**Background**

Our dining-room range needs a sideboard: a long floor-standing cabinet with three doors and four drawers. Households keep plates, glasses, cutlery and linen in it and serve from the top. It stands in a heated room, where timber moisture moves between 8 and 12%, against a masonry wall that may be drilled.

**Goals**

- Serving height 800 to 1,000 mm.
- Each cupboard stores on two levels, with room for 300 mm plates and 280 mm jugs.
- The top carries 50 kg spread along it. Each raised level carries 25 kg spread along it and sags no more than 5 mm.
- Each drawer holds 5 kg, opens at least 220 mm, needs no more than 30 N over its whole travel, and cannot be pulled out by accident.
- Each door opens at least 150 degrees with its neighbours shut, and needs 15 to 40 N to open.
- Doors and drawers close flush with the front, with no gap over 4 mm.
- Empty, it stands with everything open. Installed, it also withstands 250 N of leaning on any open door or drawer, with the drawers loaded.
- Any joiner can renew the drawers' wearing parts.

**Constraints**

- At most 2,200 mm wide, and 460 mm deep including everything that stands out at front or back.
- At most 90 kg. Delivered assembled.
- Satin black, in a traditional style.
- 200 a year, in batches of 20. Factory cost no more than €700.
- The maker is a small furniture workshop. Its CNC router takes work up to 1.2 m long, and it has no machine for running mouldings.

---

**A shallow case that people lean on**

The hardest load is 250 N on an open door, because the cabinet is so shallow. I make the case 382 mm deep. That leaves room for a 342 mm shelf, enough for a 300 mm plate.

With a 450 mm door at right angles, the middle of its free stile is about 415 mm ahead of the tipping line. The load turns the case with 250 × 0.415 = 104 N·m. A single 900 mm door on the wide cupboard would double the lever to 865 mm and give 216 N·m, so that cupboard gets a pair.

The front glides reach under the plinth, which puts the tipping line 17 mm ahead of the case front. Even so, leaving out the drawer slides, whose weight helps, I estimate that the unfixed case lifts at about 208 N with everything open, and at 177 N with 5 kg in each drawer. Two nylon straps to the wall make up the rest. The missing 73 N × 0.415 m = 30 N·m, over a 0.40 m arm, is about 76 N shared between them.

**One front width for three bays**

All doors and drawer fronts are 450 mm wide. The openings are 454, 906 and 454 mm, between 27 mm corner posts and 48 mm inner posts. The case is 1,964 mm wide, and 2,000 mm over the top's moulding. One door size means one set of saw stops, which serves the price.

The sill is 127 mm up, the openings are 719 mm high, and a 36 mm rail and an 18 mm top bring the height to 900 mm.

**Solid frames round panels that stay still**

Plain 18 mm plywood walls would have fewer pieces. But a 20 mm hinge screw would come through them, and every front edge would need a lipping. Solid boards take screws, but at 0.2% per 1% of moisture a 382 mm board moves about 3 mm over the year.

I use mahogany posts and rails with plywood panels: 9 mm in the ends and doors, 12 mm in the partitions, 6 mm at the back. The thin panels keep the mass down. Plywood hardly moves, so it can be glued in and brace the frames. Its thickness varies, so edges that enter these frames' grooves are routed to 8 mm.

**Doors that swing right back**

A common concealed hinge stops near 110 degrees. Loose-pin butt hinges, with the pin 3 mm ahead of the front, let the doors reach 192, 171 and 177 degrees from left to right.

Each door has 45 mm stiles and 48 mm rails, 25 mm thick, joined by 25 mm tenons. The free edge is bevelled 1.5 mm at the back. Without that, its back corner would pass the post with 1.1 mm instead of 2 mm.

Two 15 N magnetic catches hold each door at top and bottom. Worked back to the knob, they need 29 to 31 N. Under the leaning load the upper hinge takes 250 × 428 / 494 = 217 N, shared by three screws.

**Drawers on ball-bearing slides**

Waxed maple runners would cost less, and a joiner could make new ones. But a far-open drawer would rack on them when pushed at one corner, and they drag. At 250 mm out, the load's centre would be 110 mm ahead of their bearing edge, with 94 mm of the drawer still on them. The contact forces would add up to 1 + 2 × 110 / 94 = 3.3 times the weight. A loaded drawer weighs about 79 N. Taking 0.15 to 0.24 for waxed maple against paint, the pull would be roughly 40 to 63 N.

I choose single-extension ball-bearing slides, 350 × 35 × 12.7 mm, with no detent. Each has a runner, screwed to the wall, and a slider, screwed to the drawer's side. The drawer box is therefore 454 − 2 × 12.7 = 428.6 mm wide. The runners' front ends stop the drawer flush. Makers place the screw holes differently, so the pilots must be checked against the slide that is bought.

The sides run on 43 mm behind the drawer's back, to carry the sliders. At 250 mm out, 97 mm of each slider is still in its runner. There a wooden turn button on the drawer's back meets the rail above, which it overlaps by 10 mm. With the button turned level and the slides' levers pressed, the drawer comes out for cleaning.

The load's centre is then 107 mm ahead of the runners, and the contact forces add up to 1 + 2 × 107 / 97 = 3.2 times the weight. Even at a friction of 0.1, several times what greased balls need, the pull is 3.2 × 79 × 0.1 = 25 N.

With so little friction and no detent, nothing holds a drawer shut, and it can roll open where the floor falls forward. Slides with a light detent must be bought instead, holding the drawer flush with 5 to 15 N a pair. A shut drawer drags with at most 79 × 0.1 = 8 N, so it would start at 23 N or less. The model that follows still names slides without a detent.

**Shelves and top**

The wide shelf spans 882 mm between cleats. At 18 mm thick and 342 mm deep it sags 2.2 mm under 25 kg, taking 6,000 N/mm² for stiffness. Creep may double that to 4.4 mm. A 15 mm shelf would start at 3.8 mm and creep past the limit.

The top is 18 mm plywood with a solid moulding on the front and ends. Half of its 50 kg rests on the front rail, which puts 115 N over the 906 mm opening. The 45 × 36 mm rail sags about 0.7 mm there, or 1.4 mm if creep doubles it, inside the 2 mm door gap.

**Long pieces, short router**

- **Long rails** are 1,910 mm and do not fit the router. They are plain planed lengths, sawn, drilled in jigs and dowelled, with two dowels at each post.
- **Backs** therefore have no groove to sit in. They are glued and screwed from behind, over a rear frame set 6 mm inside the corner posts.
- **Posts, end and door rails, stiles, framed panels, and drawer fronts, sides and bottoms** are routed. Mortises have round ends, and their straight part is long enough for a square tenon.
- **Mouldings and visible plinth boards** come from a timber mill in constant profiles, and are mitred on the saw.
- **Top, floor and shelves** are sawn from stock sheet.
- **Knobs** are turned from brass bar and tapped M4.

The case, doors and drawers are sprayed satin black. Glue faces stay bare, the runners are masked, and the sliders go on after spraying.

**Bought parts**

Hinges, drawer slides, catches and strikes, dowels, screws, washers, glides, straps and wall plugs are bought.

**Order on the bench**

1. Glue up the ends and partitions, with their packers, runners and shelf cleats.
2. Screw the floor cleats to the lower rails. Join floor, rails and partitions, then close the case with its ends.
3. Square it, and fix the backs.
4. Fit the plinth, bearers and glides.
5. Edge the top, and screw it on from below. Fit the straps.
6. Fit catches and shelves, and hang the doors.
7. Slide in the drawers, lowest first, and screw on each turn button.

At the customer's, the wall screws are driven from inside, through 16 mm holes in the backs. The top drawer comes out for one of them.

**Check against the brief**

- Height 900 mm and width 2,000 mm: met, against 800 to 1,000 mm and at most 2,200 mm.
- Depth: met, at 407 mm over the knobs and about 413 mm with the strap screws' heads, of 460 mm allowed.
- Mass: estimated at 72 to 80 kg, under the 90 kg limit; to be weighed.
- Delivered assembled, satin black, traditional style: met.
- Plates of 300 mm and jugs of 280 mm: met, with a 342 mm shelf and at least 328 mm of height, even under the upper catches.
- Top, 50 kg spread: met by the sum above; to be tested. All 50 kg on the front edge above the paired doors could bend the rail about 5 mm and pinch them; that stays open until the front upper rail is made deeper.
- Shelves, 25 kg spread: 4.4 mm with creep on the wide one by the sum above, and close to 5 mm with its own weight, which leaves nothing for a thin sheet. The wide shelf needs a deeper lipping before release; to be tested.
- Drawer travel: met, 250 mm where 220 mm is asked, with a stop.
- Drawer load of 5 kg: to be tested.
- Drawer pull: met by the sum above, 25 N at most against 30 N.
- Door swing: met, 171 degrees at the least against 150.
- Door pull: met by the catches' rating, 29 to 31 N, within 15 to 40 N.
- Flush fronts and gaps: met, 2 mm, with the drawers pushed home; a 151 mm drawer front moves 151 × 0.8% = 1.2 mm over the year, which keeps its gaps open and under 4 mm; the slides keep the drawers from being pushed to one side. That they stay shut is open until the slides have a detent.
- Standing empty with everything open: met by estimate, as lifting takes a further 208 N on a door; to be tested.
- Leaning, 250 N: depends on the wall straps, which must be fitted; strength to be tested. That includes the slides of an open drawer, which then carry about 560 N each at the runners' front ends; their maker must confirm that load, or stronger slides be bought.
- Renewable wearing parts: met; any joiner can buy new slides and screw them on, with eight screws each.
- Cost: not costed, so the €700 isn't shown; parts and labour have to be priced before release. The single front width, plywood panels and mill-run mouldings serve it; the slides add to it.
- This workshop's machines: met; no routed piece is over 0.9 m, and the router takes 1.2 m.
- 200 a year in batches of 20: not shown; the hours for a batch have to be worked out.

design.py (build123d, millimetres) builds the pieces and their assembly, and ends with product, the parts list, where each made piece names the folder of its shop programs. Part 1 of 2:

FILE: design.py
"""Black sideboard: a post-and-rail case on a plinth, three inset doors, four side-hung drawers."""
from collections import defaultdict
from math import asin, atan2, degrees, hypot, radians, tan

from build123d import *


# Joinery
FIT, END_ROOM = 0.2, 0.5  # play across a glued tenon or panel, and at a sawn end
PANEL_T, GROOVE = 9, 8  # plywood of doors and ends; groove depth
TONGUE_T = 8  # tenons, and panel edges routed to size from sheet of any EN 315 thickness
DOOR_TENON, END_TENON, HAUNCH = 25, 22, 12
DOWEL_D, DOWEL_L, DOWEL_PLAY = 8, 40, 0.1
SMALL_SCREW, CASE_SCREW = 3, 4  # wood screw diameters
PILOT = {SMALL_SCREW: 2.1, CASE_SCREW: 2.8}
HINGE_PILOT, CATCH_PILOT, STRIKE_PILOT, STRAP_PILOT, CLEAT_PILOT = 21, 9.5, 16, 24, 18  # depths
CASE_PILOT, PANEL_PILOT, PARTITION_PILOT, BOTTOM_PILOT, BACK_PILOT, SIDE_PILOT = 14.5, 6.5, 6.5, 15, 15, 10.5  # depths
DRILL_POINT = 0.3  # in diameters

# Doors, drawer fronts and their mouldings
GAP, FRONT_W, FRONT_T = 2, 450, 25
DRAWER_H, DRAWER_RAIL_H = 151, 33
DRAWER_PITCH = DRAWER_H + 2 * GAP + DRAWER_RAIL_H
DOOR_H = 3 * DRAWER_PITCH + DRAWER_H
STILE_W, DOOR_RAIL_H = 45, 48
BACK_BEVEL = 1.5  # lets the free edge swing clear of the post or the other door
FIELD_W, FIELD_H = FRONT_W - 2 * STILE_W, DOOR_H - 2 * DOOR_RAIL_H
FIELD_DEPTH = (FRONT_T - TONGUE_T) / 2
BEAD_W, BEAD_R, BEAD_LIP_W, BEAD_LIP_H = 10, 4, 3, 1.5
RIM_W, RIM_H, EASE = 7, 7, 1
STILE_X = (FRONT_W - STILE_W) / 2
DOOR_FIELD = [size - 2 * BEAD_W for size in (FIELD_W, FIELD_H)]
DRAWER_FIELD = [size - 2 * (BEAD_W + RIM_W) for size in (FRONT_W, DRAWER_H)]

# Case: x from its middle, y from its front, z from the floor
HEIGHT, DEPTH, OVERHANG = 900, 382, 18
TOP_T, TOP_STEP, TOP_R = 18, 2.5, 14
EDGE_DOWEL_D, EDGE_DOWEL_L, EDGE_DOWEL_OUT, EDGE_DOWEL_Z = 6, 30, 10, 7.5  # tie the moulding to the top
FRONT_EDGE_DOWELS, END_EDGE_DOWELS = range(-930, 931, 310), (-130, 0, 130)
CORNER_W, INNER_W, POST_D = 27, 48, 45
SILL = 127
HEAD, CASE_H = SILL + DOOR_H + 2 * GAP, HEIGHT - TOP_T
MID_Z = (SILL + HEAD) / 2
BAY, MID_BAY = FRONT_W + 2 * GAP, 2 * FRONT_W + 3 * GAP
SPAN = MID_BAY + 2 * (INNER_W + BAY)
CASE_W, CROSS_L = SPAN + 2 * CORNER_W, DEPTH - 2 * POST_D
INNER_X, BAY_X, CORNER_X = (MID_BAY + INNER_W) / 2, (SPAN - BAY) / 2, (SPAN + CORNER_W) / 2
TONGUES = 2 * (GROOVE - END_ROOM)  # what a panel is larger than its opening
RAIL_Z, FRONT_RAIL_T = 70, 26  # the lower rails reach down behind the plinth
FLOOR_T, FLOOR_CLEAT = 12, 18
FLOOR_Z = SILL - 0.6  # the thickest sheet to EN 315 still passes under the posts
FLOOR_CLEAT_Z = FLOOR_Z - FLOOR_T - FLOOR_CLEAT / 2
PARTITION_T, NOTCH_R = 12, 5
TONGUE_X = (PARTITION_T - TONGUE_T) / 2  # a partition's tongues are flush with its right face
CASE_SCREW_X = (-870, -290, 290, 870)
TOP_SCREW_Y, PLINTH_SCREW_Z = 32, 83
CROSS_SCREWS = (-115, 115)  # from the middle of the depth

# The backs go on from behind, over the rear frame and into rebates of the corner posts
BACK_T, BACK_LAP = 6, 19
FRONT_FACE, REAR_FACE = 0, BACK_T  # how far each frame lies inside its corner posts
WIDE_BACK_W, NARROW_BACK_W = 2 * INNER_X, SPAN / 2 + BACK_LAP - INNER_X
NARROW_BACK_X = [s * (INNER_X + NARROW_BACK_W / 2) for s in (-1, 1)]
WIDE_SCREW_X, NARROW_SCREW_X = (-420, -140, 140, 420), (-125, 125)
RAIL_SCREW_X = [*WIDE_SCREW_X, *(x + dx for x in NARROW_BACK_X for dx in NARROW_SCREW_X)]
LOWER_SCREW_Z, UPPER_SCREW_Z = (RAIL_Z + SILL) / 2, (HEAD + CASE_H) / 2
POST_SCREW_Z = [MID_Z + dz for dz in (-150, 150)]

# Dowels of the front and rear frames, two to a joint
DOWEL_IN, TENON_DOWEL = 10, (34, CASE_H - 14)  # from a frame's face; y, z of the one that also pins the end rail's tenon
UPPER_DOWELS = {face: [(face + DOWEL_IN, TENON_DOWEL[1]), TENON_DOWEL] for face in (FRONT_FACE, REAR_FACE)}
LOWER_DOWELS = {face: [(face + DOWEL_IN, RAIL_Z + dz) for dz in (12, 36)] for face in (FRONT_FACE, REAR_FACE)}
POST_DOWEL_X, POST_DOWEL_Y = (-12, 12), {FRONT_FACE: 13, REAR_FACE: 25}
DRAWER_DOWEL_Y = (11, 28)

# Plinth
PLINTH_H, PLINTH_R, PLINTH_STEP, PLINTH_LIP = 101, 8, 3, 6
GLIDE_W, GLIDE_L, GLIDE_H = 25, 35, 2
GLIDE_Y = (EASE - OVERHANG + GLIDE_L / 2, DEPTH - BACK_T - GLIDE_L / 2)  # the front ones reach the plinth's face against tipping
BEARER_DOWEL_IN, BLOCK_W, BLOCK_H = 11, 30, 60
BEARER_DOWEL_Y = (FRONT_RAIL_T - BEARER_DOWEL_IN, DEPTH - POST_D + BEARER_DOWEL_IN)

# Shelves, runners and drawer boxes
SHELF_T, SHELF_Y, SHELF_D, SHELF_PLAY = 18, 32, 342, 1
LIPPING_W, CLEAT_T, CLEAT_H = 20, 12, 18
SLIDE_T, SLIDE_PLATE, BALL_D = 12.7, 1.5, 3  # ball-bearing slide: a runner on the wall, a slider on the drawer
RUNNER_L, RUNNER_H = 350, 35
SLIDER_H = RUNNER_H - 2 * (SLIDE_PLATE + BALL_D)
END_PANEL_IN = PANEL_T - TONGUE_T / 2  # its inner face, from the middle of the posts
END_PACKER_T, PARTITION_PACKER_T = CORNER_W / 2 - END_PANEL_IN, (INNER_W - PARTITION_T) / 2
RUNNER_SCREWS = (-120, -80, 80, 120)  # through runner or cleat and packer into the wall's pilots
SLIDER_SCREWS = (60, 190, 290, 350)  # from the drawer's face, clear of its back
DRAWER_L, SIDE_T = 372, 12
TAIL_L, TAIL_ANGLE = 8, 14  # sliding dovetails lock the sides into the front
TAIL_NECK = SIDE_T - 2 * TAIL_L * tan(radians(TAIL_ANGLE))
SIDE_X = BAY / 2 - SLIDE_T - SIDE_T  # inner face of a drawer side
BOTTOM_T, BOTTOM_TONGUE_T, BOTTOM_GROOVE, BOTTOM_Z = 6, 5, 6, 10 - DRAWER_H / 2
DRAWER_BACK_T, DRAWER_BACK_H, BACK_HOUSING = 18, 125, 4
TRAVEL = 250  # two thirds out, a turn button on the back meets the rail above
BUTTON_L, BUTTON_W, BUTTON_T, BUTTON_HOLE = 100, 20, 16, 4.2
BUTTON_Z, BUTTON_CATCH = 40, 10  # its pivot; how far it stands up behind the rail
DRAWER_BACK_Y, DRAWER_BACK_Z = POST_D + TRAVEL + BUTTON_T + DRAWER_BACK_T / 2, BOTTOM_Z + BOTTOM_T
BOTTOM_SLOT = (DRAWER_BACK_Z - BOTTOM_TONGUE_T, DRAWER_BACK_Z + FIT)
BOTTOM_SCREW_X = (-100, 100)
DRAWER_Z = [MID_Z + (1.5 - i) * DRAWER_PITCH for i in range(4)]
DRAWER_RAIL_Z = [z - DRAWER_PITCH / 2 for z in DRAWER_Z[:3]]
RUNNER_Z = DRAWER_Z
CLEAT_Z = MID_Z - (SHELF_T + CLEAT_H) / 2

# Hardware
HINGE_L, LEAF_W, LEAF_T, LEAF_R, KNUCKLE_R, PIN_D = 75, 21, 2, 5, 3, 3  # 75 x 42 butt hinge
HINGE_Z = (-247, 247)
LEAF_SCREW_Y, LEAF_SCREW_Z = 10.5, (-27, 0, 27)
CATCH_L, CATCH_D, CATCH_H, CATCH_BODY, CATCH_FLANGE = 46, 17, 14, 30, 2
CATCH_SCREWS, PAIR_CATCH_X = (-19, 19), (-34, 34)
CATCH_SLOT = (8, 3.2)  # sets a catch to its strike
MAGNET_L, MAGNET_D, MAGNET_H, POLE_T, POLE_OUT = 26, 14, 9, 2.5, 1
MAGNET_SEAT = (0, -CATCH_D / 2, CATCH_H / 2)
PAD_T, PAD_D, SINGLE_PAD_L, PAIR_PAD_L = 8, 25, 110, 135
STRIKE_L, STRIKE_W, STRIKE_T, STRIKE_SCREWS = 52, 12, 1.5, (-21, 21)
PAD_Y = FRONT_T + GAP
CATCH_Y = FRONT_T + STRIKE_T + POLE_OUT + CATCH_D / 2
STRIKE_IN = PAD_T + CATCH_H / 2 - GAP  # from the door's edge
SINGLE_CATCH_Z = (HEAD - SILL - SINGLE_PAD_L) / 2
SINGLE_STRIKE = (STRIKE_IN, SINGLE_CATCH_Z)  # its middle: from the free edge, from mid-height
PAIR_STRIKE = (PAIR_CATCH_X[1] - GAP / 2, DOOR_H / 2 - STRIKE_IN)
SINGLE_PILOTS = [(STRIKE_IN, SINGLE_CATCH_Z + dz) for dz in STRIKE_SCREWS]
PAIR_PILOTS = [(PAIR_STRIKE[0] + STRIKE_SCREWS[0], PAIR_STRIKE[1])]  # the second screw goes into the rail
KNOB_D, KNOB_L, KNOB_RIM_R = 25, 25, 2.5
FOOT_D, FOOT_H, NECK_D, NECK_Z, FOOT_COVE_R, HEAD_COVE_R = 15, 2.5, 8, (11, 13), 12, 7.2
KNOB_THREAD, KNOB_TAP, KNOB_CORE, KNOB_DRILL = 4, 14, 3.3, 17  # M4
WASHER_T, WAVE_T = 1, 0.5
STRAP_L, STRAP_W, STRAP_T, PLUG_D, PLUG_BORE, PLUG_L = 150, 20, 2, 6, 3, 30
ACCESS_D, ACCESS_Z = 16, UPPER_SCREW_Z - STRAP_L + STRAP_W  # a strap's wall screw is driven through the back

DOOR_OPEN = (107, 92.5, 46)
DRAWER_OUT = (100, 140, 192, 242)

X, Y, Z = Vector(1, 0, 0), Vector(0, 1, 0), Vector(0, 0, 1)
LEFT, RIGHT = BOTH = (-1, 1)
HAND = {LEFT: "Left", RIGHT: "Right"}
CUT = Mode.SUBTRACT


# ---- Features

def about(size, middle=0):
    return middle - size / 2, middle + size / 2


def block(x, y, z, mode=Mode.ADD):
    """A box over three spans."""
    with Locations((min(x), min(y), min(z))):
        Box(*(abs(b - a) for a, b in (x, y, z)), align=Align.MIN, mode=mode)


def mortise(at, out, length, width, depth):
    """An upright slot with round ends in the face that looks along out."""
    with BuildSketch(Plane(at, x_dir=Z, z_dir=out)) as slot:
        SlotCenterToCenter(length, width + FIT)
    extrude(slot.sketch, -depth, mode=CUT)


def holes(points, out, d, depth=None):
    """Through holes, or blind ones that end in the drill's point."""
    with Locations(*(Plane(at, z_dir=out) for at in points)):
        Hole(d / 2, depth)
        if depth:
            with Locations((0, 0, -depth - DRILL_POINT * d / 2)):
                Cone(0, d / 2, DRILL_POINT * d, rotation=(0, 0, 180), mode=CUT)


def dovetail(x, play=0, mode=Mode.ADD):
    """The tail of a drawer side at x, or with play its socket."""
    with BuildSketch() as tail:
        with Locations((x, FRONT_T - TAIL_L / 2)):
            Trapezoid(SIDE_T + play, TAIL_L, 90 - TAIL_ANGLE)
    extrude(tail.sketch, DRAWER_H / 2, both=True, mode=mode)


def dowel_holes(points, out):
    holes(points, out, DOWEL_D, DOWEL_L / 2 + END_ROOM)


def pilots(points, out, screw, depth=None):
    holes(points, out, PILOT[screw], depth)


def countersinks(points, out, screw):
    with Locations(*(Plane(at, z_dir=out) for at in points)):
        CounterSinkHole((screw + 0.5) / 2, screw + 0.1, counter_sink_angle=90)


def hinge_seats(x, mid_z):
    """Recesses and pilots for two hinge leaves in the side face at x."""
    out = (X * x).normalized()
    for z in HINGE_Z:
        with BuildSketch(Plane((x, 0, mid_z + z), x_dir=Z, z_dir=out)) as seat:
            RectangleRounded(HINGE_L + FIT, 2 * (LEAF_W - KNUCKLE_R) + FIT, LEAF_R)
        extrude(seat.sketch, -LEAF_T, mode=CUT)
        pilots([(x, LEAF_SCREW_Y, mid_z + z + dz) for dz in LEAF_SCREW_Z], out, SMALL_SCREW, HINGE_PILOT)


def board(x, y, z):
    with BuildPart() as plain:
        block(x, y, z)
    return plain.part


# ---- Posts: y runs from the outer face into the case

def corner_post(inward, face=FRONT_FACE):
    with BuildPart() as post:
        block(about(CORNER_W), (0, POST_D), (GLIDE_H, CASE_H))
        block(about(TONGUE_T + FIT), (POST_D - GROOVE, POST_D), (RAIL_Z, CASE_H), CUT)
        for low, high in (RAIL_Z, SILL - GROOVE), (HEAD + GROOVE, CASE_H):
            mortise((0, POST_D, (low + high) / 2), Y, high - low, TONGUE_T, END_TENON + END_ROOM)
        dowel_holes([(inward * CORNER_W / 2, y, z) for y, z in UPPER_DOWELS[face] + LOWER_DOWELS[face]], X * inward)
    return post.part


def inner_post(face=FRONT_FACE, groove_x=TONGUE_X):
    with BuildPart() as post:
        block(about(INNER_W), (face, POST_D), (SILL, HEAD))
        block(about(TONGUE_T + FIT, groove_x), (POST_D - GROOVE, POST_D), (SILL, HEAD), CUT)
        for z, out in (SILL, -Z), (HEAD, Z):
            dowel_holes([(x, POST_DOWEL_Y[face], z) for x in POST_DOWEL_X], out)
    return post.part


def make_left_front_post():
    with BuildPart() as post:
        add(corner_post(RIGHT))
        hinge_seats(CORNER_W / 2, MID_Z)
    return post.part


def make_right_front_post():
    with BuildPart() as post:
        add(corner_post(LEFT))
        dowel_holes([(-CORNER_W / 2, y, z) for y in DRAWER_DOWEL_Y for z in DRAWER_RAIL_Z], -X)
    return post.part


def make_rear_post(side):
    x = side * (CORNER_W - BACK_LAP) / 2
    with BuildPart() as post:
        add(corner_post(side, REAR_FACE))
        block(about(BACK_LAP, x), (0, REAR_FACE), (0, CASE_H), CUT)
        pilots([(x, REAR_FACE, z) for z in POST_SCREW_Z], -Y, SMALL_SCREW, BACK_PILOT)
    return post.part


def make_cupboard_post():
    with BuildPart() as post:
        add(inner_post())
        hinge_seats(INNER_W / 2, MID_Z)
        heights = [MID_Z + s * SINGLE_CATCH_Z + dz for s in BOTH for dz in CATCH_SCREWS]
        pilots([(-INNER_W / 2, CATCH_Y, z) for z in heights], -X, SMALL_SCREW, CATCH_PILOT)
    return post.part


def make_drawer_post():
    with BuildPart() as post:
        add(inner_post())
        hinge_seats(-INNER_W / 2, MID_Z)
        dowel_holes([(INNER_W / 2, y, z) for y in DRAWER_DOWEL_Y for z in DRAWER_RAIL_Z], X)
    return post.part


def make_inner_rear_post():
    with BuildPart() as post:
        add(inner_post(REAR_FACE, -TONGUE_X))
        pilots([(x, REAR_FACE, z) for x in about(BACK_LAP) for z in POST_SCREW_Z], -Y, SMALL_SCREW, BACK_PILOT)
    return post.part


# ---- Rails: the long ones are plain planed lengths

def frame_dowel_holes(ends, face, z, out):
    for s in BOTH:
        dowel_holes([(s * SPAN / 2, *yz) for yz in ends[face]], X * s)
        dowel_holes([(s * INNER_X + x, POST_DOWEL_Y[face], z) for x in POST_DOWEL_X], out)


def upper_rail(face):
    with BuildPart() as rail:
        block(about(SPAN), (face, POST_D), (HEAD, CASE_H))
        frame_dowel_holes(UPPER_DOWELS, face, HEAD, -Z)
        countersinks([(x, TOP_SCREW_Y, HEAD) for x in CASE_SCREW_X], -Z, CASE_SCREW)
    return rail.part


def lower_rail(face, inside):
    with BuildPart() as rail:
        block(about(SPAN), (face, inside), (RAIL_Z, SILL))
        frame_dowel_holes(LOWER_DOWELS, face, SILL, Z)
        dowel_holes([(s * INNER_X, inside - BEARER_DOWEL_IN, RAIL_Z) for s in BOTH], -Z)
        pilots([(x, inside, FLOOR_CLEAT_Z) for x in CASE_SCREW_X], Y, SMALL_SCREW, CLEAT_PILOT)
    return rail.part


def make_front_upper_rail():
    with BuildPart() as rail:
        add(upper_rail(FRONT_FACE))
        pilots([(x + dx, CATCH_Y, HEAD) for x in PAIR_CATCH_X for dx in CATCH_SCREWS], -Z, SMALL_SCREW, CATCH_PILOT)
    return rail.part


def make_rear_upper_rail():
    with BuildPart() as rail:
        add(upper_rail(REAR_FACE))
        pilots([(x, REAR_FACE, UPPER_SCREW_Z) for x in RAIL_SCREW_X], -Y, SMALL_SCREW, BACK_PILOT)
        pilots([(x, REAR_FACE, UPPER_SCREW_Z) for x in NARROW_BACK_X], -Y, CASE_SCREW, STRAP_PILOT)
    return rail.part


def make_front_lower_rail():
    with BuildPart() as rail:
        add(lower_rail(FRONT_FACE, FRONT_RAIL_T))
        countersinks([(x, FRONT_RAIL_T, PLINTH_SCREW_Z) for x in CASE_SCREW_X], Y, CASE_SCREW)
    return rail.part


def make_rear_lower_rail():
    with BuildPart() as rail:
        add(lower_rail(REAR_FACE, POST_D))
        pilots([(x, REAR_FACE, LOWER_SCREW_Z) for x in RAIL_SCREW_X], -Y, SMALL_SCREW, BACK_PILOT)
    return rail.part


def make_floor_cleat():
    with BuildPart() as cleat:
        block(about(SPAN - 2 * END_ROOM), (0, FLOOR_CLEAT), about(FLOOR_CLEAT))
        countersinks([(x, FLOOR_CLEAT, 0) for x in CASE_SCREW_X], Y, SMALL_SCREW)
    return cleat.part


def make_drawer_rail():
    with BuildPart() as rail:
        block(about(BAY), (0, POST_D), about(DRAWER_RAIL_H))
        for s in BOTH:
            dowel_holes([(s * BAY / 2, y, 0) for y in DRAWER_DOWEL_Y], X * s)
    return rail.part


def tenoned_rail(length, thick, height, tenon):
    """Outer edge at z = 0, panel groove in the other edge."""
    with BuildPart() as rail:
        block(about(length), about(thick), (0, height))
        block(about(length), about(TONGUE_T + FIT), (height - GROOVE, height), CUT)
        block(about(length + 2 * tenon), about(TONGUE_T), (0, height - GROOVE))
    return rail.part


def make_end_upper_rail():
    y, z = TENON_DOWEL
    with BuildPart() as rail:
        add(tenoned_rail(CROSS_L, CORNER_W, CASE_H - HEAD, END_TENON))
        holes([(s * (DEPTH / 2 - y), 0, CASE_H - z) for s in BOTH], Y, DOWEL_D)
    return rail.part


def make_end_lower_rail():
    with BuildPart() as rail:
        add(tenoned_rail(CROSS_L, CORNER_W, SILL - RAIL_Z, END_TENON))
        countersinks([(x, CORNER_W / 2, PLINTH_SCREW_Z - RAIL_Z) for x in CROSS_SCREWS], Y, CASE_SCREW)
    return rail.part


# ---- Panels

def make_end_panel(side):
    inside = -side * END_PANEL_IN
    with BuildPart() as panel:
        block(about(TONGUE_T), about(CROSS_L + TONGUES), about(HEAD - SILL + TONGUES, MID_Z))
        block((0, inside), about(CROSS_L - 2 * END_ROOM), (SILL + END_ROOM, HEAD - END_ROOM))
        heights = RUNNER_Z if side == RIGHT else [CLEAT_Z]
        pilots([(inside, y, z) for z in heights for y in RUNNER_SCREWS], X * -side, SMALL_SCREW, PANEL_PILOT)
    return panel.part


def partition(pilot_depth):
    with BuildPart() as panel:
        block(about(TONGUE_T, TONGUE_X), about(CROSS_L + TONGUES), (SILL, HEAD - NOTCH_R))
        block(about(TONGUE_T, TONGUE_X), about(CROSS_L - 2 * END_ROOM), (SILL, CASE_H - END_ROOM))
        fillet(panel.edges().filter_by(Axis.X).group_by(Axis.Z)[1].sort_by(Axis.Y)[1:3], NOTCH_R)
        block(about(PARTITION_T), about(CROSS_L - 2 * END_ROOM), (SILL, CASE_H - END_ROOM))
        pilots([(-PARTITION_T / 2, y, CLEAT_Z) for y in RUNNER_SCREWS], -X, SMALL_SCREW, pilot_depth)
    return panel.part


def make_partition():  # its pilots go through, for a cleat on each face
    return partition(None)


def make_drawer_partition():
    with BuildPart() as panel:
        add(partition(PARTITION_PILOT))
        pilots([(PARTITION_T / 2, y, z) for z in RUNNER_Z for y in RUNNER_SCREWS], X, SMALL_SCREW, PARTITION_PILOT)
    return panel.part


def back_screws(width, along_rails):
    in_rails = [(x, 0, z) for x in along_rails for z in (LOWER_SCREW_Z, UPPER_SCREW_Z)]
    return in_rails + [(x, 0, z) for x in about(width - BACK_LAP) for z in POST_SCREW_Z]

def back_panel(width, along_rails):
    with BuildPart() as back:
        block(about(width - END_ROOM), (-BACK_T, 0), (RAIL_Z + END_ROOM, CASE_H - END_ROOM))
        countersinks(back_screws(width, along_rails), Y, SMALL_SCREW)
    return back.part


def make_wide_back():
    return back_panel(WIDE_BACK_W, WIDE_SCREW_X)


def make_narrow_back():
    with BuildPart() as back:
        add(back_panel(NARROW_BACK_W, NARROW_SCREW_X))
        holes([(0, 0, UPPER_SCREW_Z)], Y, CASE_SCREW + 0.5)
        holes([(0, 0, ACCESS_Z)], Y, ACCESS_D)
    return back.part

def make_floor():
    with BuildPart() as floor:
        block(about(SPAN - 2 * END_ROOM), (FRONT_RAIL_T, DEPTH - POST_D - END_ROOM), (-FLOOR_T, 0))
        pilots([(x + dx, CATCH_Y, 0) for x in PAIR_CATCH_X for dx in CATCH_SCREWS], Z, SMALL_SCREW, CATCH_PILOT)
    return floor.part


def make_top():
    depth = EDGE_DOWEL_L - EDGE_DOWEL_OUT + END_ROOM
    with BuildPart() as top:
        block(about(CASE_W), (0, DEPTH), (0, TOP_T))
        pilots([(x, y, 0) for x in CASE_SCREW_X for y in (TOP_SCREW_Y, DEPTH - TOP_SCREW_Y)], -Z, CASE_SCREW, CASE_PILOT)
        holes([(x, 0, EDGE_DOWEL_Z) for x in FRONT_EDGE_DOWELS], -Y, EDGE_DOWEL_D, depth)
        for s in BOTH:
            holes([(s * CASE_W / 2, DEPTH / 2 + y, EDGE_DOWEL_Z) for y in END_EDGE_DOWELS], X * s, EDGE_DOWEL_D, depth)
    return top.part


def make_shelf(bay):
    return board(about(bay - 2 * SHELF_PLAY), (LIPPING_W, SHELF_D), about(SHELF_T))


def make_lipping(bay):
    return board(about(bay - 2 * SHELF_PLAY), (0, LIPPING_W), about(SHELF_T))


# ---- Mouldings and plinth: the length is taken at y = 0, and the mitres open toward +y

def moulding(profile, length, mitred):
    with BuildPart() as strip:
        extrude(profile, length, both=True)
        for s in BOTH:
            split(bisect_by=Plane((s * length / 2, 0, 0), z_dir=(-s, 1 if s in mitred else 0, 0)))
    return strip.part


def top_edge(length, mitred, dowels):
    """A stepped thumbnail that covers the whole edge of the plywood."""
    with BuildSketch(Plane.YZ) as thumbnail:
        Rectangle(OVERHANG, TOP_T - TOP_STEP, align=Align.MIN)
        fillet(thumbnail.vertices().sort_by_distance((OVERHANG, TOP_T))[0], TOP_R)
        fillet(thumbnail.vertices().sort_by_distance((OVERHANG, 0))[0], EASE)
        Rectangle(OVERHANG - TOP_R, TOP_T, align=Align.MIN)
        fillet(thumbnail.vertices().group_by(Axis.Y)[-1].sort_by(Axis.X)[-1], EASE)
    with BuildPart() as edge:
        add(moulding(thumbnail.sketch, length, mitred))
        holes([(x, 0, EDGE_DOWEL_Z) for x in dowels], -Y, EDGE_DOWEL_D, EDGE_DOWEL_OUT + END_ROOM)
    return edge.part


def make_front_top_edge():
    return top_edge(CASE_W, BOTH, FRONT_EDGE_DOWELS)


def make_end_top_edge(side):
    return top_edge(DEPTH, [side], END_EDGE_DOWELS)


def make_bead(length, rim=False):
    """The ovolo round a door panel; with a rim, the border of a drawer front."""
    with BuildSketch(Plane.YZ) as ovolo:
        with Locations((BEAD_LIP_W, 0)):
            Rectangle(BEAD_W - BEAD_LIP_W, BEAD_LIP_H + BEAD_R, align=Align.MIN)
        fillet(ovolo.vertices().sort_by_distance((0, RIM_H))[0], BEAD_R)
        Rectangle(BEAD_LIP_W, BEAD_LIP_H, align=Align.MIN)
        if rim:
            with Locations((BEAD_W, 0)):
                Rectangle(RIM_W, RIM_H, align=Align.MIN)
            fillet(ovolo.vertices().group_by(Axis.Y)[-1], EASE)
    return moulding(ovolo.sketch, length, BOTH)


def plinth_board(length, mitred, screws):
    with BuildSketch(Plane.YZ) as profile:
        with Locations((0, GLIDE_H)):
            Rectangle(OVERHANG, PLINTH_H - PLINTH_STEP - GLIDE_H, align=Align.MIN)
            Rectangle(PLINTH_LIP, PLINTH_H - GLIDE_H, align=Align.MIN)
        fillet(profile.vertices().sort_by_distance((OVERHANG, PLINTH_H))[0], PLINTH_R)
        fillet(profile.vertices().sort_by_distance((OVERHANG, 0))[0], EASE)
    with BuildPart() as plinth:
        add(moulding(profile.sketch, length, mitred))
        pilots([(x, 0, PLINTH_SCREW_Z) for x in screws], -Y, CASE_SCREW, CASE_PILOT)
    return plinth.part


def make_plinth_front():
    return plinth_board(CASE_W, BOTH, CASE_SCREW_X)


def make_plinth_side(side):
    return plinth_board(DEPTH, [side], CROSS_SCREWS)


def make_plinth_back():
    return board(about(SPAN - 2 * END_ROOM), (0, OVERHANG), (GLIDE_H, RAIL_Z))


def make_bearer():  # carries a partition down to the floor
    with BuildPart() as bearer:
        block(about(CORNER_W), (END_ROOM, DEPTH - OVERHANG - END_ROOM), (GLIDE_H, RAIL_Z))
        dowel_holes([(0, y, RAIL_Z) for y in BEARER_DOWEL_Y], Z)
    return bearer.part


def make_glue_block():
    return board(about(BLOCK_W), about(BLOCK_W), (-BLOCK_H, 0))


# ---- Fittings of the bays: x runs along each, z out of the face that it is fixed to

def make_packer(thick):  # fills a wall out to its posts
    with BuildPart() as packer:
        block(about(CROSS_L - 2 * END_ROOM), (-CLEAT_H / 2, CLEAT_H / 2 + SHELF_T), (-thick, 0))
        pilots([(x, 0, 0) for x in RUNNER_SCREWS], Z, SMALL_SCREW)
    return packer.part


def make_shelf_cleat():
    with BuildPart() as cleat:
        block((SHELF_Y - DEPTH / 2, SHELF_Y + SHELF_D - DEPTH / 2), about(CLEAT_H), (0, CLEAT_T))
        countersinks([(x, 0, CLEAT_T) for x in RUNNER_SCREWS], Z, SMALL_SCREW)
    return cleat.part


def make_catch_block(length, catches):
    with BuildPart() as pad:
        block(about(length), (PAD_Y, PAD_Y + PAD_D), (0, PAD_T))
        pilots([(x + dx, CATCH_Y, PAD_T) for x in catches for dx in CATCH_SCREWS], Z, SMALL_SCREW)
    return pad.part


# ---- Doors

def stile_stock():
    return board(about(STILE_W), (0, FRONT_T), about(DOOR_H))


def bevelled_stock():
    with BuildPart() as stock:
        with BuildSketch() as profile:
            Polygon((-STILE_W / 2, 0), (STILE_W / 2, 0), (STILE_W / 2 - BACK_BEVEL, FRONT_T), (-STILE_W / 2, FRONT_T), align=None)
            fillet(profile.vertices().sort_by(Axis.X)[2:], EASE)
        extrude(amount=DOOR_H / 2, both=True)
    return stock.part


def stile(stock, inward):
    edge, tenon_h = inward * STILE_W / 2, DOOR_RAIL_H - GROOVE - HAUNCH
    with BuildPart() as plain:
        add(stock)
        block(about(2 * GROOVE, edge), about(TONGUE_T + FIT, FRONT_T / 2), about(DOOR_H), CUT)
        for z in about(DOOR_H - 2 * HAUNCH - tenon_h):
            mortise((edge, FRONT_T / 2, z), X * inward, tenon_h, TONGUE_T, DOOR_TENON + END_ROOM)
    return plain.part


def make_hinge_stile():
    with BuildPart() as hung:
        add(stile(stile_stock(), RIGHT))
        hinge_seats(-STILE_W / 2, 0)
    return hung.part


def make_knob_stile(strike_pilots):
    with BuildPart() as free:
        add(stile(bevelled_stock(), LEFT))
        holes([(0, 0, 0)], -Y, KNOB_THREAD + 0.5)
        for inset, z in strike_pilots:
            pilots([(STILE_W / 2 - inset, FRONT_T, s * z) for s in BOTH], Y, SMALL_SCREW, STRIKE_PILOT)
    return free.part


def make_door_rail():
    with BuildPart() as rail:
        add(tenoned_rail(FIELD_W, FRONT_T, DOOR_RAIL_H, DOOR_TENON))
        for s in BOTH:
            block((s * (FIELD_W / 2 + GROOVE - FIT), s * FRONT_W / 2), about(TONGUE_T), (0, HAUNCH), CUT)
    return rail.part


def make_strike_rail(end):
    """A rail of the paired doors, with a strike's second screw at one end."""
    x = FRONT_W / 2 - PAIR_STRIKE[0] - STRIKE_SCREWS[1]
    with BuildPart() as rail:
        add(make_door_rail())
        pilots([(end * x, FRONT_T / 2, STRIKE_IN)], Y, SMALL_SCREW, STRIKE_PILOT)
    return rail.part


def make_door_panel():
    with BuildPart() as panel:
        block(about(FIELD_W + TONGUES), (0, TONGUE_T), about(FIELD_H + TONGUES))
        block(about(FIELD_W - 2 * END_ROOM), (0, PANEL_T), about(FIELD_H - 2 * END_ROOM))
    return panel.part


# ---- Drawers: y from the face of the border, z from mid-height

def make_drawer_front():
    sockets = about(2 * SIDE_X + SIDE_T)
    with BuildPart() as front:
        block(about(FRONT_W), (RIM_H, FRONT_T), about(DRAWER_H))
        for x in sockets:
            dovetail(x, FIT, CUT)
        block(sockets, (FRONT_T - BOTTOM_GROOVE, FRONT_T), BOTTOM_SLOT, CUT)
        holes([(0, RIM_H, 0)], -Y, KNOB_THREAD + 0.5)
    return front.part


def make_drawer_side(side):
    """It runs on past the back, to carry its slider."""
    with BuildPart() as wall:
        block((0, side * SIDE_T), (FRONT_T, DRAWER_L), about(DRAWER_H))
        dovetail(side * SIDE_T / 2)
        block((0, side * BOTTOM_GROOVE), (0, DRAWER_L), BOTTOM_SLOT, CUT)
        block((0, side * BACK_HOUSING), about(DRAWER_BACK_T + FIT, DRAWER_BACK_Y), about(DRAWER_H), CUT)
        pilots([(side * SIDE_T, y, 0) for y in SLIDER_SCREWS], X * side, SMALL_SCREW, SIDE_PILOT)
    return wall.part


def make_drawer_back():
    with BuildPart() as back:
        block(about(2 * (SIDE_X + BACK_HOUSING)), about(DRAWER_BACK_T), (0, DRAWER_BACK_H))
        pilots([(x, 0, 0) for x in BOTTOM_SCREW_X], -Z, SMALL_SCREW, BOTTOM_PILOT)
        pilots([(0, 0, BUTTON_Z - DRAWER_BACK_Z)], -Y, CASE_SCREW)
    return back.part


def make_turn_button():  # tail-heavy, so it hangs upright; turned level, it lets the drawer out
    tip = DRAWER_H / 2 + GAP + BUTTON_CATCH - BUTTON_Z
    with BuildPart() as button:
        block((tip - BUTTON_L, tip), about(BUTTON_W), (0, BUTTON_T))
        Hole(BUTTON_HOLE / 2)
    return button.part


def make_drawer_bottom():
    tongue, rear = BOTTOM_GROOVE - END_ROOM, DRAWER_BACK_Y + DRAWER_BACK_T / 2
    with BuildPart() as bottom:
        block(about(2 * (SIDE_X + tongue)), (FRONT_T - tongue, rear + BOTTOM_GROOVE), (BOTTOM_T - BOTTOM_TONGUE_T, BOTTOM_T))
        block(about(2 * (SIDE_X - END_ROOM)), (FRONT_T + END_ROOM, rear), (0, BOTTOM_T))
        countersinks([(x, DRAWER_BACK_Y, 0) for x in BOTTOM_SCREW_X], -Z, SMALL_SCREW)
    return bottom.part


def make_knob():
    face_r, rim_z = KNOB_D / 2 - KNOB_RIM_R, KNOB_L - 2 * KNOB_RIM_R
    with BuildPart() as knob:
        with BuildSketch(Plane.XZ):
            with BuildLine():
                Polyline((face_r, KNOB_L), (0, KNOB_L), (0, 0), (FOOT_D / 2, 0), (FOOT_D / 2, FOOT_H))
                RadiusArc((FOOT_D / 2, FOOT_H), (NECK_D / 2, NECK_Z[0]), FOOT_COVE_R)
                Line((NECK_D / 2, NECK_Z[0]), (NECK_D / 2, NECK_Z[1]))
                RadiusArc((NECK_D / 2, NECK_Z[1]), (face_r, rim_z), HEAD_COVE_R)
                ThreePointArc((face_r, rim_z), (KNOB_D / 2, KNOB_L - KNOB_RIM_R), (face_r, KNOB_L))
            make_face()
        revolve(axis=Axis.Z)
        holes([(0, 0, 0)], -Z, KNOB_CORE, KNOB_DRILL)
        holes([(0, 0, 0)], -Z, KNOB_THREAD, KNOB_TAP)
    return knob.part


# ---- Bought parts

def make_leaf(side):
    """Half a five-knuckle butt hinge about its pin: LEFT for the post, RIGHT for the door."""
    pitch = HINGE_L / 5
    with BuildPart() as leaf:
        block((side * GAP / 2, side * (GAP / 2 + LEAF_T)), (0, LEAF_W), about(HINGE_L))
        fillet(leaf.edges().filter_by(Axis.X).group_by(Axis.Y)[-1], LEAF_R)
        Cylinder(KNUCKLE_R, HINGE_L)
        for k in (-1, 1) if side == LEFT else (-2, 0, 2):
            block(about(2 * KNUCKLE_R + 0.6), about(2 * KNUCKLE_R + 0.6), about(pitch + 0.1, k * pitch), CUT)
        Hole(PIN_D / 2)
        countersinks([(side * GAP / 2, KNUCKLE_R + LEAF_SCREW_Y, z) for z in LEAF_SCREW_Z], X * -side, SMALL_SCREW)
    return leaf.part


def turned(*outline):
    with BuildPart() as body:
        with BuildSketch(Plane.XZ):
            Polygon(*outline, align=None)
        revolve(axis=Axis.Z)
    return body.part


def make_hinge_pin():
    r, end = PIN_D / 2 - 0.03, HINGE_L / 2
    return turned((0, -end), (r, -end), (r, end), (2.5, end), (2, end + 1.5), (0, end + 1.5))


def make_runner():  # its balls are drawn as two rows; its front end stops the drawer flush
    along, inside = (FRONT_T - DEPTH / 2, FRONT_T + RUNNER_L - DEPTH / 2), RUNNER_H - 2 * SLIDE_PLATE
    with BuildPart() as runner:
        block(along, about(RUNNER_H), (0, SLIDE_T - 1))
        block(along, about(inside), (SLIDE_PLATE, SLIDE_T), CUT)
        for s in BOTH:
            block(along, (s * SLIDER_H / 2, s * inside / 2), about(BALL_D, SLIDE_T / 2))
        countersinks([(x, 0, SLIDE_PLATE) for x in RUNNER_SCREWS], Z, SMALL_SCREW)
    return runner.part


def make_slider():  # without its release lever
    with BuildPart() as slider:
        block((FRONT_T, DRAWER_L), about(SLIDER_H), (0, SLIDE_T - 2 * SLIDE_PLATE))
        block((FRONT_T, DRAWER_L), about(SLIDER_H - 2 * SLIDE_PLATE), (SLIDE_PLATE, SLIDE_T), CUT)
        countersinks([(x, 0, SLIDE_PLATE) for x in SLIDER_SCREWS], Z, SMALL_SCREW)
    return slider.part


def make_catch():
    with BuildPart() as case:
        with BuildSketch():
            RectangleRounded(CATCH_L, CATCH_D, 2)
            with Locations(*((x, 0) for x in CATCH_SCREWS)):
                SlotOverall(*CATCH_SLOT, rotation=90, mode=CUT)
        extrude(amount=CATCH_FLANGE)
        block(about(CATCH_BODY), about(CATCH_D), (0, CATCH_H))
        block(about(CATCH_L), (CATCH_D / 2 - CATCH_FLANGE, CATCH_D / 2), (0, CATCH_H - CATCH_FLANGE))  # back plate
        for top in case.edges().filter_by(Axis.Y).group_by(Axis.Z)[-2:]:
            fillet([top.sort_by(Axis.X)[i] for i in (0, -1)], 1.5)
        with Locations(MAGNET_SEAT):
            add(make_catch_magnet(), mode=CUT)
    return case.part


def make_catch_magnet():
    with BuildPart() as poles:
        block(about(MAGNET_L), (-POLE_OUT, MAGNET_D), about(MAGNET_H))
        block(about(MAGNET_L), about(2 * POLE_OUT), about(MAGNET_H - 2 * POLE_T), CUT)  # the case shows between the poles
        block(about(MAGNET_L / 2), (MAGNET_D - 2, MAGNET_D), about(MAGNET_H + 3))  # retaining ears
    return poles.part


def make_strike():
    with BuildPart() as plate:
        block(about(STRIKE_L), about(STRIKE_W), (0, STRIKE_T))
        fillet(plate.edges().filter_by(Axis.Z), 2)
        countersinks([(x, 0, STRIKE_T) for x in STRIKE_SCREWS], Z, SMALL_SCREW)
    return plate.part


def make_wall_strap():
    with BuildPart() as strap:
        with BuildSketch():
            with Locations(((STRAP_L - STRAP_W) / 2, 0)):
                SlotOverall(STRAP_L, STRAP_W)
        extrude(amount=STRAP_T)
        holes([(x, 0, 0) for x in (0, STRAP_L - STRAP_W)], Z, CASE_SCREW + 0.5)
    return strap.part


def cross_recess(d, z):
    for x, y in (d, d / 5), (d / 5, d):
        block(about(x), about(y), (z - 0.4 * d, z), CUT)


def make_wood_screw(d, length):
    with BuildPart() as screw:
        add(turned((0, -length), (0.1, -length), (d / 2, 1.2 * d - length), (d / 2, -d / 2), (d, 0), (0, 0)))
        cross_recess(d, 0)
    return screw.part


def make_pan_screw(d, length):
    with BuildPart() as screw:
        add(turned((0, -length), (0.1 * d, -length), (d / 2, 0.8 * d - length), (d / 2, 0),
                   (0.95 * d, 0), (0.95 * d, 0.45 * d), (0.6 * d, 0.8 * d), (0, 0.8 * d)))
        cross_recess(d, 0.8 * d)
    return screw.part


def make_knob_screw(length):  # ISO 7045 M4
    with BuildPart() as screw:
        add(turned((0, -length), (2, -length), (2, 0), (4, 0), (4, 1.4), (2.5, 3.1), (0, 3.1)))
        cross_recess(KNOB_THREAD, 3.1)
    return screw.part


def make_washer(d, thick):  # for M4
    return turned((2.15, 0), (d / 2, 0), (d / 2, thick), (2.15, thick))


def make_dowel(d, length):  # without its flutes
    with BuildPart() as dowel:
        Cylinder((d - DOWEL_PLAY) / 2, length)
        chamfer(dowel.edges().filter_by(GeomType.CIRCLE), 1)
    return dowel.part


def make_wall_plug():  # without its slits and barbs
    return turned((PLUG_BORE / 2, 0), (PLUG_BORE / 2, -PLUG_L), (PLUG_D / 2, -PLUG_L), (PLUG_D / 2, 0))


def make_glide():
    with BuildPart() as glide:
        with BuildSketch():
            RectangleRounded(GLIDE_W, GLIDE_L, 3)
        extrude(amount=GLIDE_H)
    return glide.part


# ---- Assembly, in the order of the bench

places, bodies, joins = defaultdict(list), defaultdict(list), []
joints, stops = [], []
FRONT, REAR = Location(), Pos(0, DEPTH) * Rot(0, 0, 180)


def join(these, those, how="glue"):
    joins.extend([a, b, how] for a in these for b in those)


def facing(at, out, along=None):
    return Plane(at, x_dir=along, z_dir=out).location


def every(piece):
    return [f"{piece}-{i + 1}" for i in range(len(places[piece]))]


def copies(piece, shape):
    return [place * shape for place in places[piece]]


class Group:
    """What is built up as one: notes each copy's place, body, glue and step."""

    def __init__(self, name, body="case", at=FRONT):
        self.name, self.body, self.at, self.steps = name, body, at, []

    def put(self, piece, spots, way=None, travel=60, glue=()):
        """Copies come from way, or down their own z axis."""
        spots = [self.at * spot for spot in (spots if isinstance(spots, list) else [spots])]
        names = [f"{piece}-{len(places[piece]) + i + 1}" for i in range(len(spots))]
        way = Plane(spots[0]).z_dir if way is None else (self.at * Pos(way)).position - self.at.position
        places[piece] += spots
        bodies[self.body] += names
        self.steps.append({"put": [*names], "from": way, "travel": travel})
        join(names, glue)
        return names

    def dowel(self, points, out, into):
        return self.put("Dowel", [facing(at, out) for at in points], travel=25, glue=into)

    def take(self, group, way, travel):
        self.steps += [{"group": group.name, "steps": group.steps},
                       {"put": ["@" + group.name], "from": way, "travel": travel}]


def line_wall(group, panel, packer, screw, x, side, drawers):
    """Packers, with four runners or one shelf cleat, on the wall at x that looks toward side."""
    for z in RUNNER_Z if drawers else [CLEAT_Z]:
        at = facing((x, DEPTH / 2, z), X * side, Y)
        bed = group.put(packer, facing(at.position, X * side, Y * side), glue=panel)
        group.put("Runner" if drawers else "Shelf cleat", at)  # unglued, to be replaced when worn
        group.put(screw, [at * Pos(dx, 0, SLIDE_PLATE if drawers else CLEAT_T) for dx in RUNNER_SCREWS])

def build_partition(side):
    wall, x = Group(f"{HAND[side]} partition"), side * INNER_X
    front = wall.put("Cupboard post" if side == LEFT else "Drawer post", Pos(x, 0))
    panel = wall.put("Partition" if side == LEFT else "Drawer partition", Pos(x, DEPTH / 2), Y, glue=front)
    rear = wall.put("Inner rear post", Pos(x, 0) * REAR, Y, glue=panel)
    for s in BOTH:
        drawers = s == side == RIGHT
        screw = "Runner screw" if drawers else "Partition screw"
        line_wall(wall, panel, "Partition packer", screw, x + s * INNER_W / 2, s, drawers)
    return wall, (front, rear)

def build_end(side, lower_rails, upper_rails, drawer_rails):
    end, x, hand = Group(f"{HAND[side]} end"), side * CORNER_X, HAND[side]
    across = Pos(x, DEPTH / 2) * Rot(0, 0, 90 * side)
    front = end.put(f"{hand} front post", Pos(x, 0))
    rails = end.put("End lower rail", across * Pos(0, 0, RAIL_Z), Y, glue=front)
    rails += end.put("End upper rail", across * Pos(0, 0, CASE_H) * Rot(0, 180, 0), Y, glue=front)
    panel = end.put(f"{hand} end panel", Pos(x, DEPTH / 2), Y, DEPTH, glue=front + rails)
    rear = end.put(f"{hand} rear post", Pos(x, 0) * REAR, Y, glue=rails + panel)
    face, inward = side * SPAN / 2, X * -side
    screw = "End runner screw" if side == RIGHT else "Runner screw"
    line_wall(end, panel, "End packer", screw, face, -side, side == RIGHT)
    for (front_rail, rear_rail), spots in (lower_rails, LOWER_DOWELS), (upper_rails, UPPER_DOWELS):
        join(end.dowel([(face, y, z) for y, z in spots[FRONT_FACE]], inward, front), front_rail)
        join(end.dowel([(face, DEPTH - y, z) for y, z in spots[REAR_FACE]], inward, rear), rear_rail)
    for rail, z in zip(drawer_rails, DRAWER_RAIL_Z):
        join(end.dowel([(face, y, z) for y in DRAWER_DOWEL_Y], inward, front), rail)
    return end


def build_case():
    case = Group("case")
    floor, lower = case.put("Floor", Pos(0, 0, FLOOR_Z)), []
    for piece, at, inside, way in ("Front lower rail", FRONT, FRONT_RAIL_T, -Y), ("Rear lower rail", REAR, POST_D, Y):
        sill = Group(f"{piece} with cleat", at=at)
        lower.append(sill.put(piece, FRONT))
        join(sill.put("Floor cleat", Pos(0, inside, FLOOR_CLEAT_Z), Y, glue=lower[-1]), floor)
        sill.put("Cleat screw", [facing((x, inside + FLOOR_CLEAT, FLOOR_CLEAT_Z), Y) for x in CASE_SCREW_X])
        case.take(sill, way, 60)
    heads = [], []
    for side in BOTH:
        wall, posts = build_partition(side)
        for post, rail, head, y in zip(posts, lower, heads, (POST_DOWEL_Y[FRONT_FACE], DEPTH - POST_DOWEL_Y[REAR_FACE])):
            join(case.dowel([(side * INNER_X + x, y, SILL) for x in POST_DOWEL_X], Z, rail), post)
            head += wall.dowel([(side * INNER_X + x, y, HEAD) for x in POST_DOWEL_X], Z, post)
        case.take(wall, Z, 60)
    upper = [case.put("Front upper rail", FRONT, glue=heads[0]), case.put("Rear upper rail", REAR, glue=heads[1])]
    drawer_rails = []
    for z in DRAWER_RAIL_Z:
        dowels = case.dowel([(INNER_X + INNER_W / 2, y, z) for y in DRAWER_DOWEL_Y], X, every("Drawer post"))
        drawer_rails.append(case.put("Drawer rail", Pos(BAY_X, 0, z), X, glue=dowels))
    case.take(build_end(LEFT, lower, upper, []), -X, 60)
    case.take(build_end(RIGHT, lower, upper, drawer_rails), X, 60)
    return case


def fit_backs(case):
    """Glued and screwed all round, they keep the case square."""
    rails = every("Rear lower rail") + every("Rear upper rail")
    posts = every("Left rear post") + every("Inner rear post") + every("Right rear post")
    for i, x in enumerate(sorted([0, *NARROW_BACK_X])):
        piece, width, screws = ("Narrow back", NARROW_BACK_W, NARROW_SCREW_X) if x else ("Wide back", WIDE_BACK_W, WIDE_SCREW_X)
        case.put(piece, Pos(x, DEPTH), Y, glue=rails + posts[i:i + 2])
        case.put("Back screw", [Pos(x, DEPTH) * facing(at, Y) for at in back_screws(width, screws)])


def fit_plinth(case):
    rails = every("Front lower rail"), every("Rear lower rail")
    front = case.put("Plinth front", Rot(0, 0, 180), -Y, glue=rails[0])
    case.put("Plinth screw", [facing((x, FRONT_RAIL_T, PLINTH_SCREW_Z), Y) for x in CASE_SCREW_X])
    back = case.put("Plinth back", REAR, Y, glue=rails[1])
    for side, rail in zip(BOTH, every("End lower rail")):
        case.put(f"{HAND[side]} plinth", Pos(side * CASE_W / 2, DEPTH / 2) * Rot(0, 0, -90 * side), X * side, glue=[rail] + front)
        heads = [(side * SPAN / 2, DEPTH / 2 + y, PLINTH_SCREW_Z) for y in CROSS_SCREWS]
        case.put("Plinth screw", [facing(at, X * -side) for at in heads])
    for side in BOTH:
        x = side * INNER_X
        dowels = [case.dowel([(x, y, RAIL_Z)], -Z, rail)[0] for y, rail in zip(BEARER_DOWEL_Y, rails)]
        bearer = case.put("Bearer", Pos(x, 0), -Z, 100, glue=dowels)
        for y, plinth in (BLOCK_W / 2, front), (DEPTH - OVERHANG - BLOCK_W / 2, back):
            case.put("Glue block", Pos(x + side * (CORNER_W + BLOCK_W) / 2, y, RAIL_Z), -Z, 100, glue=bearer + plinth)
        for y, post, plinth in zip(GLIDE_Y, ("front", "rear"), (front, [])):
            case.put("Glide", Pos(x, y), -Z, glue=bearer + plinth)
            case.put("Glide", Pos(side * CORNER_X, y), -Z, glue=every(f"{HAND[side]} {post} post") + plinth)


def fit_top_edge(top, piece, at, dowels, mitred_to=()):
    out, panel = Plane(at).y_dir, every("Top")
    spots = [at * facing((x, EDGE_DOWEL_OUT - EDGE_DOWEL_L / 2, EDGE_DOWEL_Z), Y) for x in dowels]
    return top.put(piece, at, out, glue=[*panel, *mitred_to, *top.put("Edge dowel", spots, glue=panel)])


def fit_top(case):
    top = Group("top", at=Pos(0, 0, CASE_H))
    top.put("Top", FRONT)
    front = fit_top_edge(top, "Front top edge", Rot(0, 0, 180), FRONT_EDGE_DOWELS)
    for side in BOTH:
        at = Pos(side * CASE_W / 2, DEPTH / 2) * Rot(0, 0, -90 * side)
        fit_top_edge(top, f"{HAND[side]} top edge", at, END_EDGE_DOWELS, front)
    case.take(top, Z, 60)
    case.put("Case screw", [facing((x, y, HEAD), -Z) for x in CASE_SCREW_X for y in (TOP_SCREW_Y, DEPTH - TOP_SCREW_Y)])


def fit_straps(case):
    """Against tipping. With the case at the wall, the wall screws are driven from inside, through the backs."""
    seats = [facing((x, DEPTH, UPPER_SCREW_Z), Y, -Z) for x in NARROW_BACK_X]
    for piece, z in ("Wall strap", 0), ("Washer", STRAP_T), ("Strap screw", STRAP_T + WASHER_T):
        case.put(piece, [seat * Pos(0, 0, z) for seat in seats])
    seats = [facing((x, DEPTH + STRAP_T, ACCESS_Z), -Y) for x in NARROW_BACK_X]
    for piece, z in ("Washer", STRAP_T), ("Wall screw", STRAP_T + WASHER_T):
        case.put(piece, [seat * Pos(0, 0, z) for seat in seats], travel=DEPTH + 60)
    case.put("Wall plug", seats, Y)


def fit_shelf(case, size, x, cleats):
    shelf = Group(f"{size} lipped shelf", at=Pos(x, SHELF_Y, MID_Z))
    panel = shelf.put(f"{size} shelf", FRONT)
    shelf.put(f"{size} lipping", FRONT, -Y, glue=panel)
    case.take(shelf, -Y, DEPTH)
    join(panel, cleats, "rests")


def fit_catches(case, pad, at, on, catches):
    case.put(pad, at, glue=every(on))
    for x in catches:
        seat, unit = at * Pos(x, CATCH_Y, PAD_T), Group("catch")
        parts = unit.put("Catch", seat) + unit.put("Catch magnet", seat * Pos(MAGNET_SEAT))
        case.steps.append({**unit.steps[0], "put": parts})
        case.put("Catch screw", [seat * Pos(dx, 0, CATCH_FLANGE) for dx in CATCH_SCREWS])


def fit_leaves(group, pin, side):
    group.put("Post leaf" if side == LEFT else "Door leaf", [pin * Pos(0, 0, z) for z in HINGE_Z], Plane(pin).x_dir * -side)
    heads = [(side * GAP / 2, KNUCKLE_R + LEAF_SCREW_Y, z + dz) for z in HINGE_Z for dz in LEAF_SCREW_Z]
    group.put("Hinge screw", [pin * facing(at, X * -side) for at in heads])


def fit_beads(group, kind, middle, field, on):
    """A mitred frame of mouldings round a field."""
    for piece, turns, size in (f"Upright {kind}", (90, 270), field[0]), (f"Level {kind}", (0, 180), field[1]):
        group.put(piece, [facing(middle, -Y, X) * Rot(0, 0, a) * Pos(0, size / 2) for a in turns], glue=on)


def fit_knob(group, x, y, screw):
    group.put("Washer", facing((x, FRONT_T, 0), Y))
    group.put("Wave washer", facing((x, FRONT_T + WASHER_T, 0), Y))  # keeps the knob tight as the wood shrinks
    group.put(screw, facing((x, FRONT_T + WASHER_T + WAVE_T, 0), Y))
    group.put("Knob", facing((x, y, 0), -Y))


def swing(along, ahead, radius, behind):
    """The opening at which a face that lies behind the pin meets a round edge, given from the pin."""
    return 180 - degrees(atan2(ahead, along) - asin((behind - radius) / hypot(along, ahead)))


def hang_door(case, name, post_x, hand, kind, angle, widest, meets, after):
    """hand: the way from hinges to knob; meets: the magnet at its first strike, then the two copies that meet at its widest."""
    pin = Pos(post_x + hand * GAP / 2, -KNUCKLE_R, MID_Z)
    shut = pin * Rot(0, 0 if hand == RIGHT else 180, 0)
    door = Group(name, name, shut * Rot(0, 0, -angle) * Pos((GAP + FRONT_W) / 2, KNUCKLE_R))
    hung = door.put("Hinge stile", Pos(-STILE_X, 0))
    rails = []
    for end, turn in (RIGHT, 0), (LEFT, 180):
        piece = "Door rail" if kind == "Single" else f"{HAND[end]} strike rail"
        rails += door.put(piece, Rot(0, turn, 0) * Pos(0, FRONT_T / 2, -DOOR_H / 2), X, glue=hung)
    panel = door.put("Door panel", Pos(0, FIELD_DEPTH), X, FRONT_W, glue=hung + rails)
    door.put(f"{kind} knob stile", Pos(STILE_X, 0), X, glue=rails + panel)
    fit_beads(door, "door bead", (0, FIELD_DEPTH, 0), DOOR_FIELD, panel)
    fit_knob(door, STILE_X, 0, "Door knob screw")
    inset, z = SINGLE_STRIKE if kind == "Single" else PAIR_STRIKE
    seats = [facing((FRONT_W / 2 - inset, FRONT_T, s * z), Y, Z if kind == "Single" else X) for s in BOTH]
    strike = door.put("Strike", seats)[0]
    door.put("Strike screw", [seat * Pos(x, 0, STRIKE_T) for seat in seats for x in STRIKE_SCREWS])
    fit_leaves(door, Pos(-(GAP + FRONT_W) / 2, -KNUCKLE_R), RIGHT)
    fit_leaves(case, shut, LEFT)
    case.take(door, Plane(door.at).x_dir, 100)
    case.put("Hinge pin", [pin * Pos(0, 0, z) for z in HINGE_Z], travel=HINGE_L + 5)
    # Each door opens independently; only its widest swing needs the neighbours in "after" shut
    joints.append({"name": name, "type": "hinge", "on": "case", "moves": name, "at": pin.position,
                   "axis": Z * -hand, "range": [-angle, widest - angle], "after": after})
    # Two magnets stop the door flush and hold it shut; only one is listed, as a stop
    stops.append({"joint": name, "at": -angle, "between": [strike, meets[0]]})
    stops.append({"joint": name, "at": widest - angle, "between": meets[1:]})
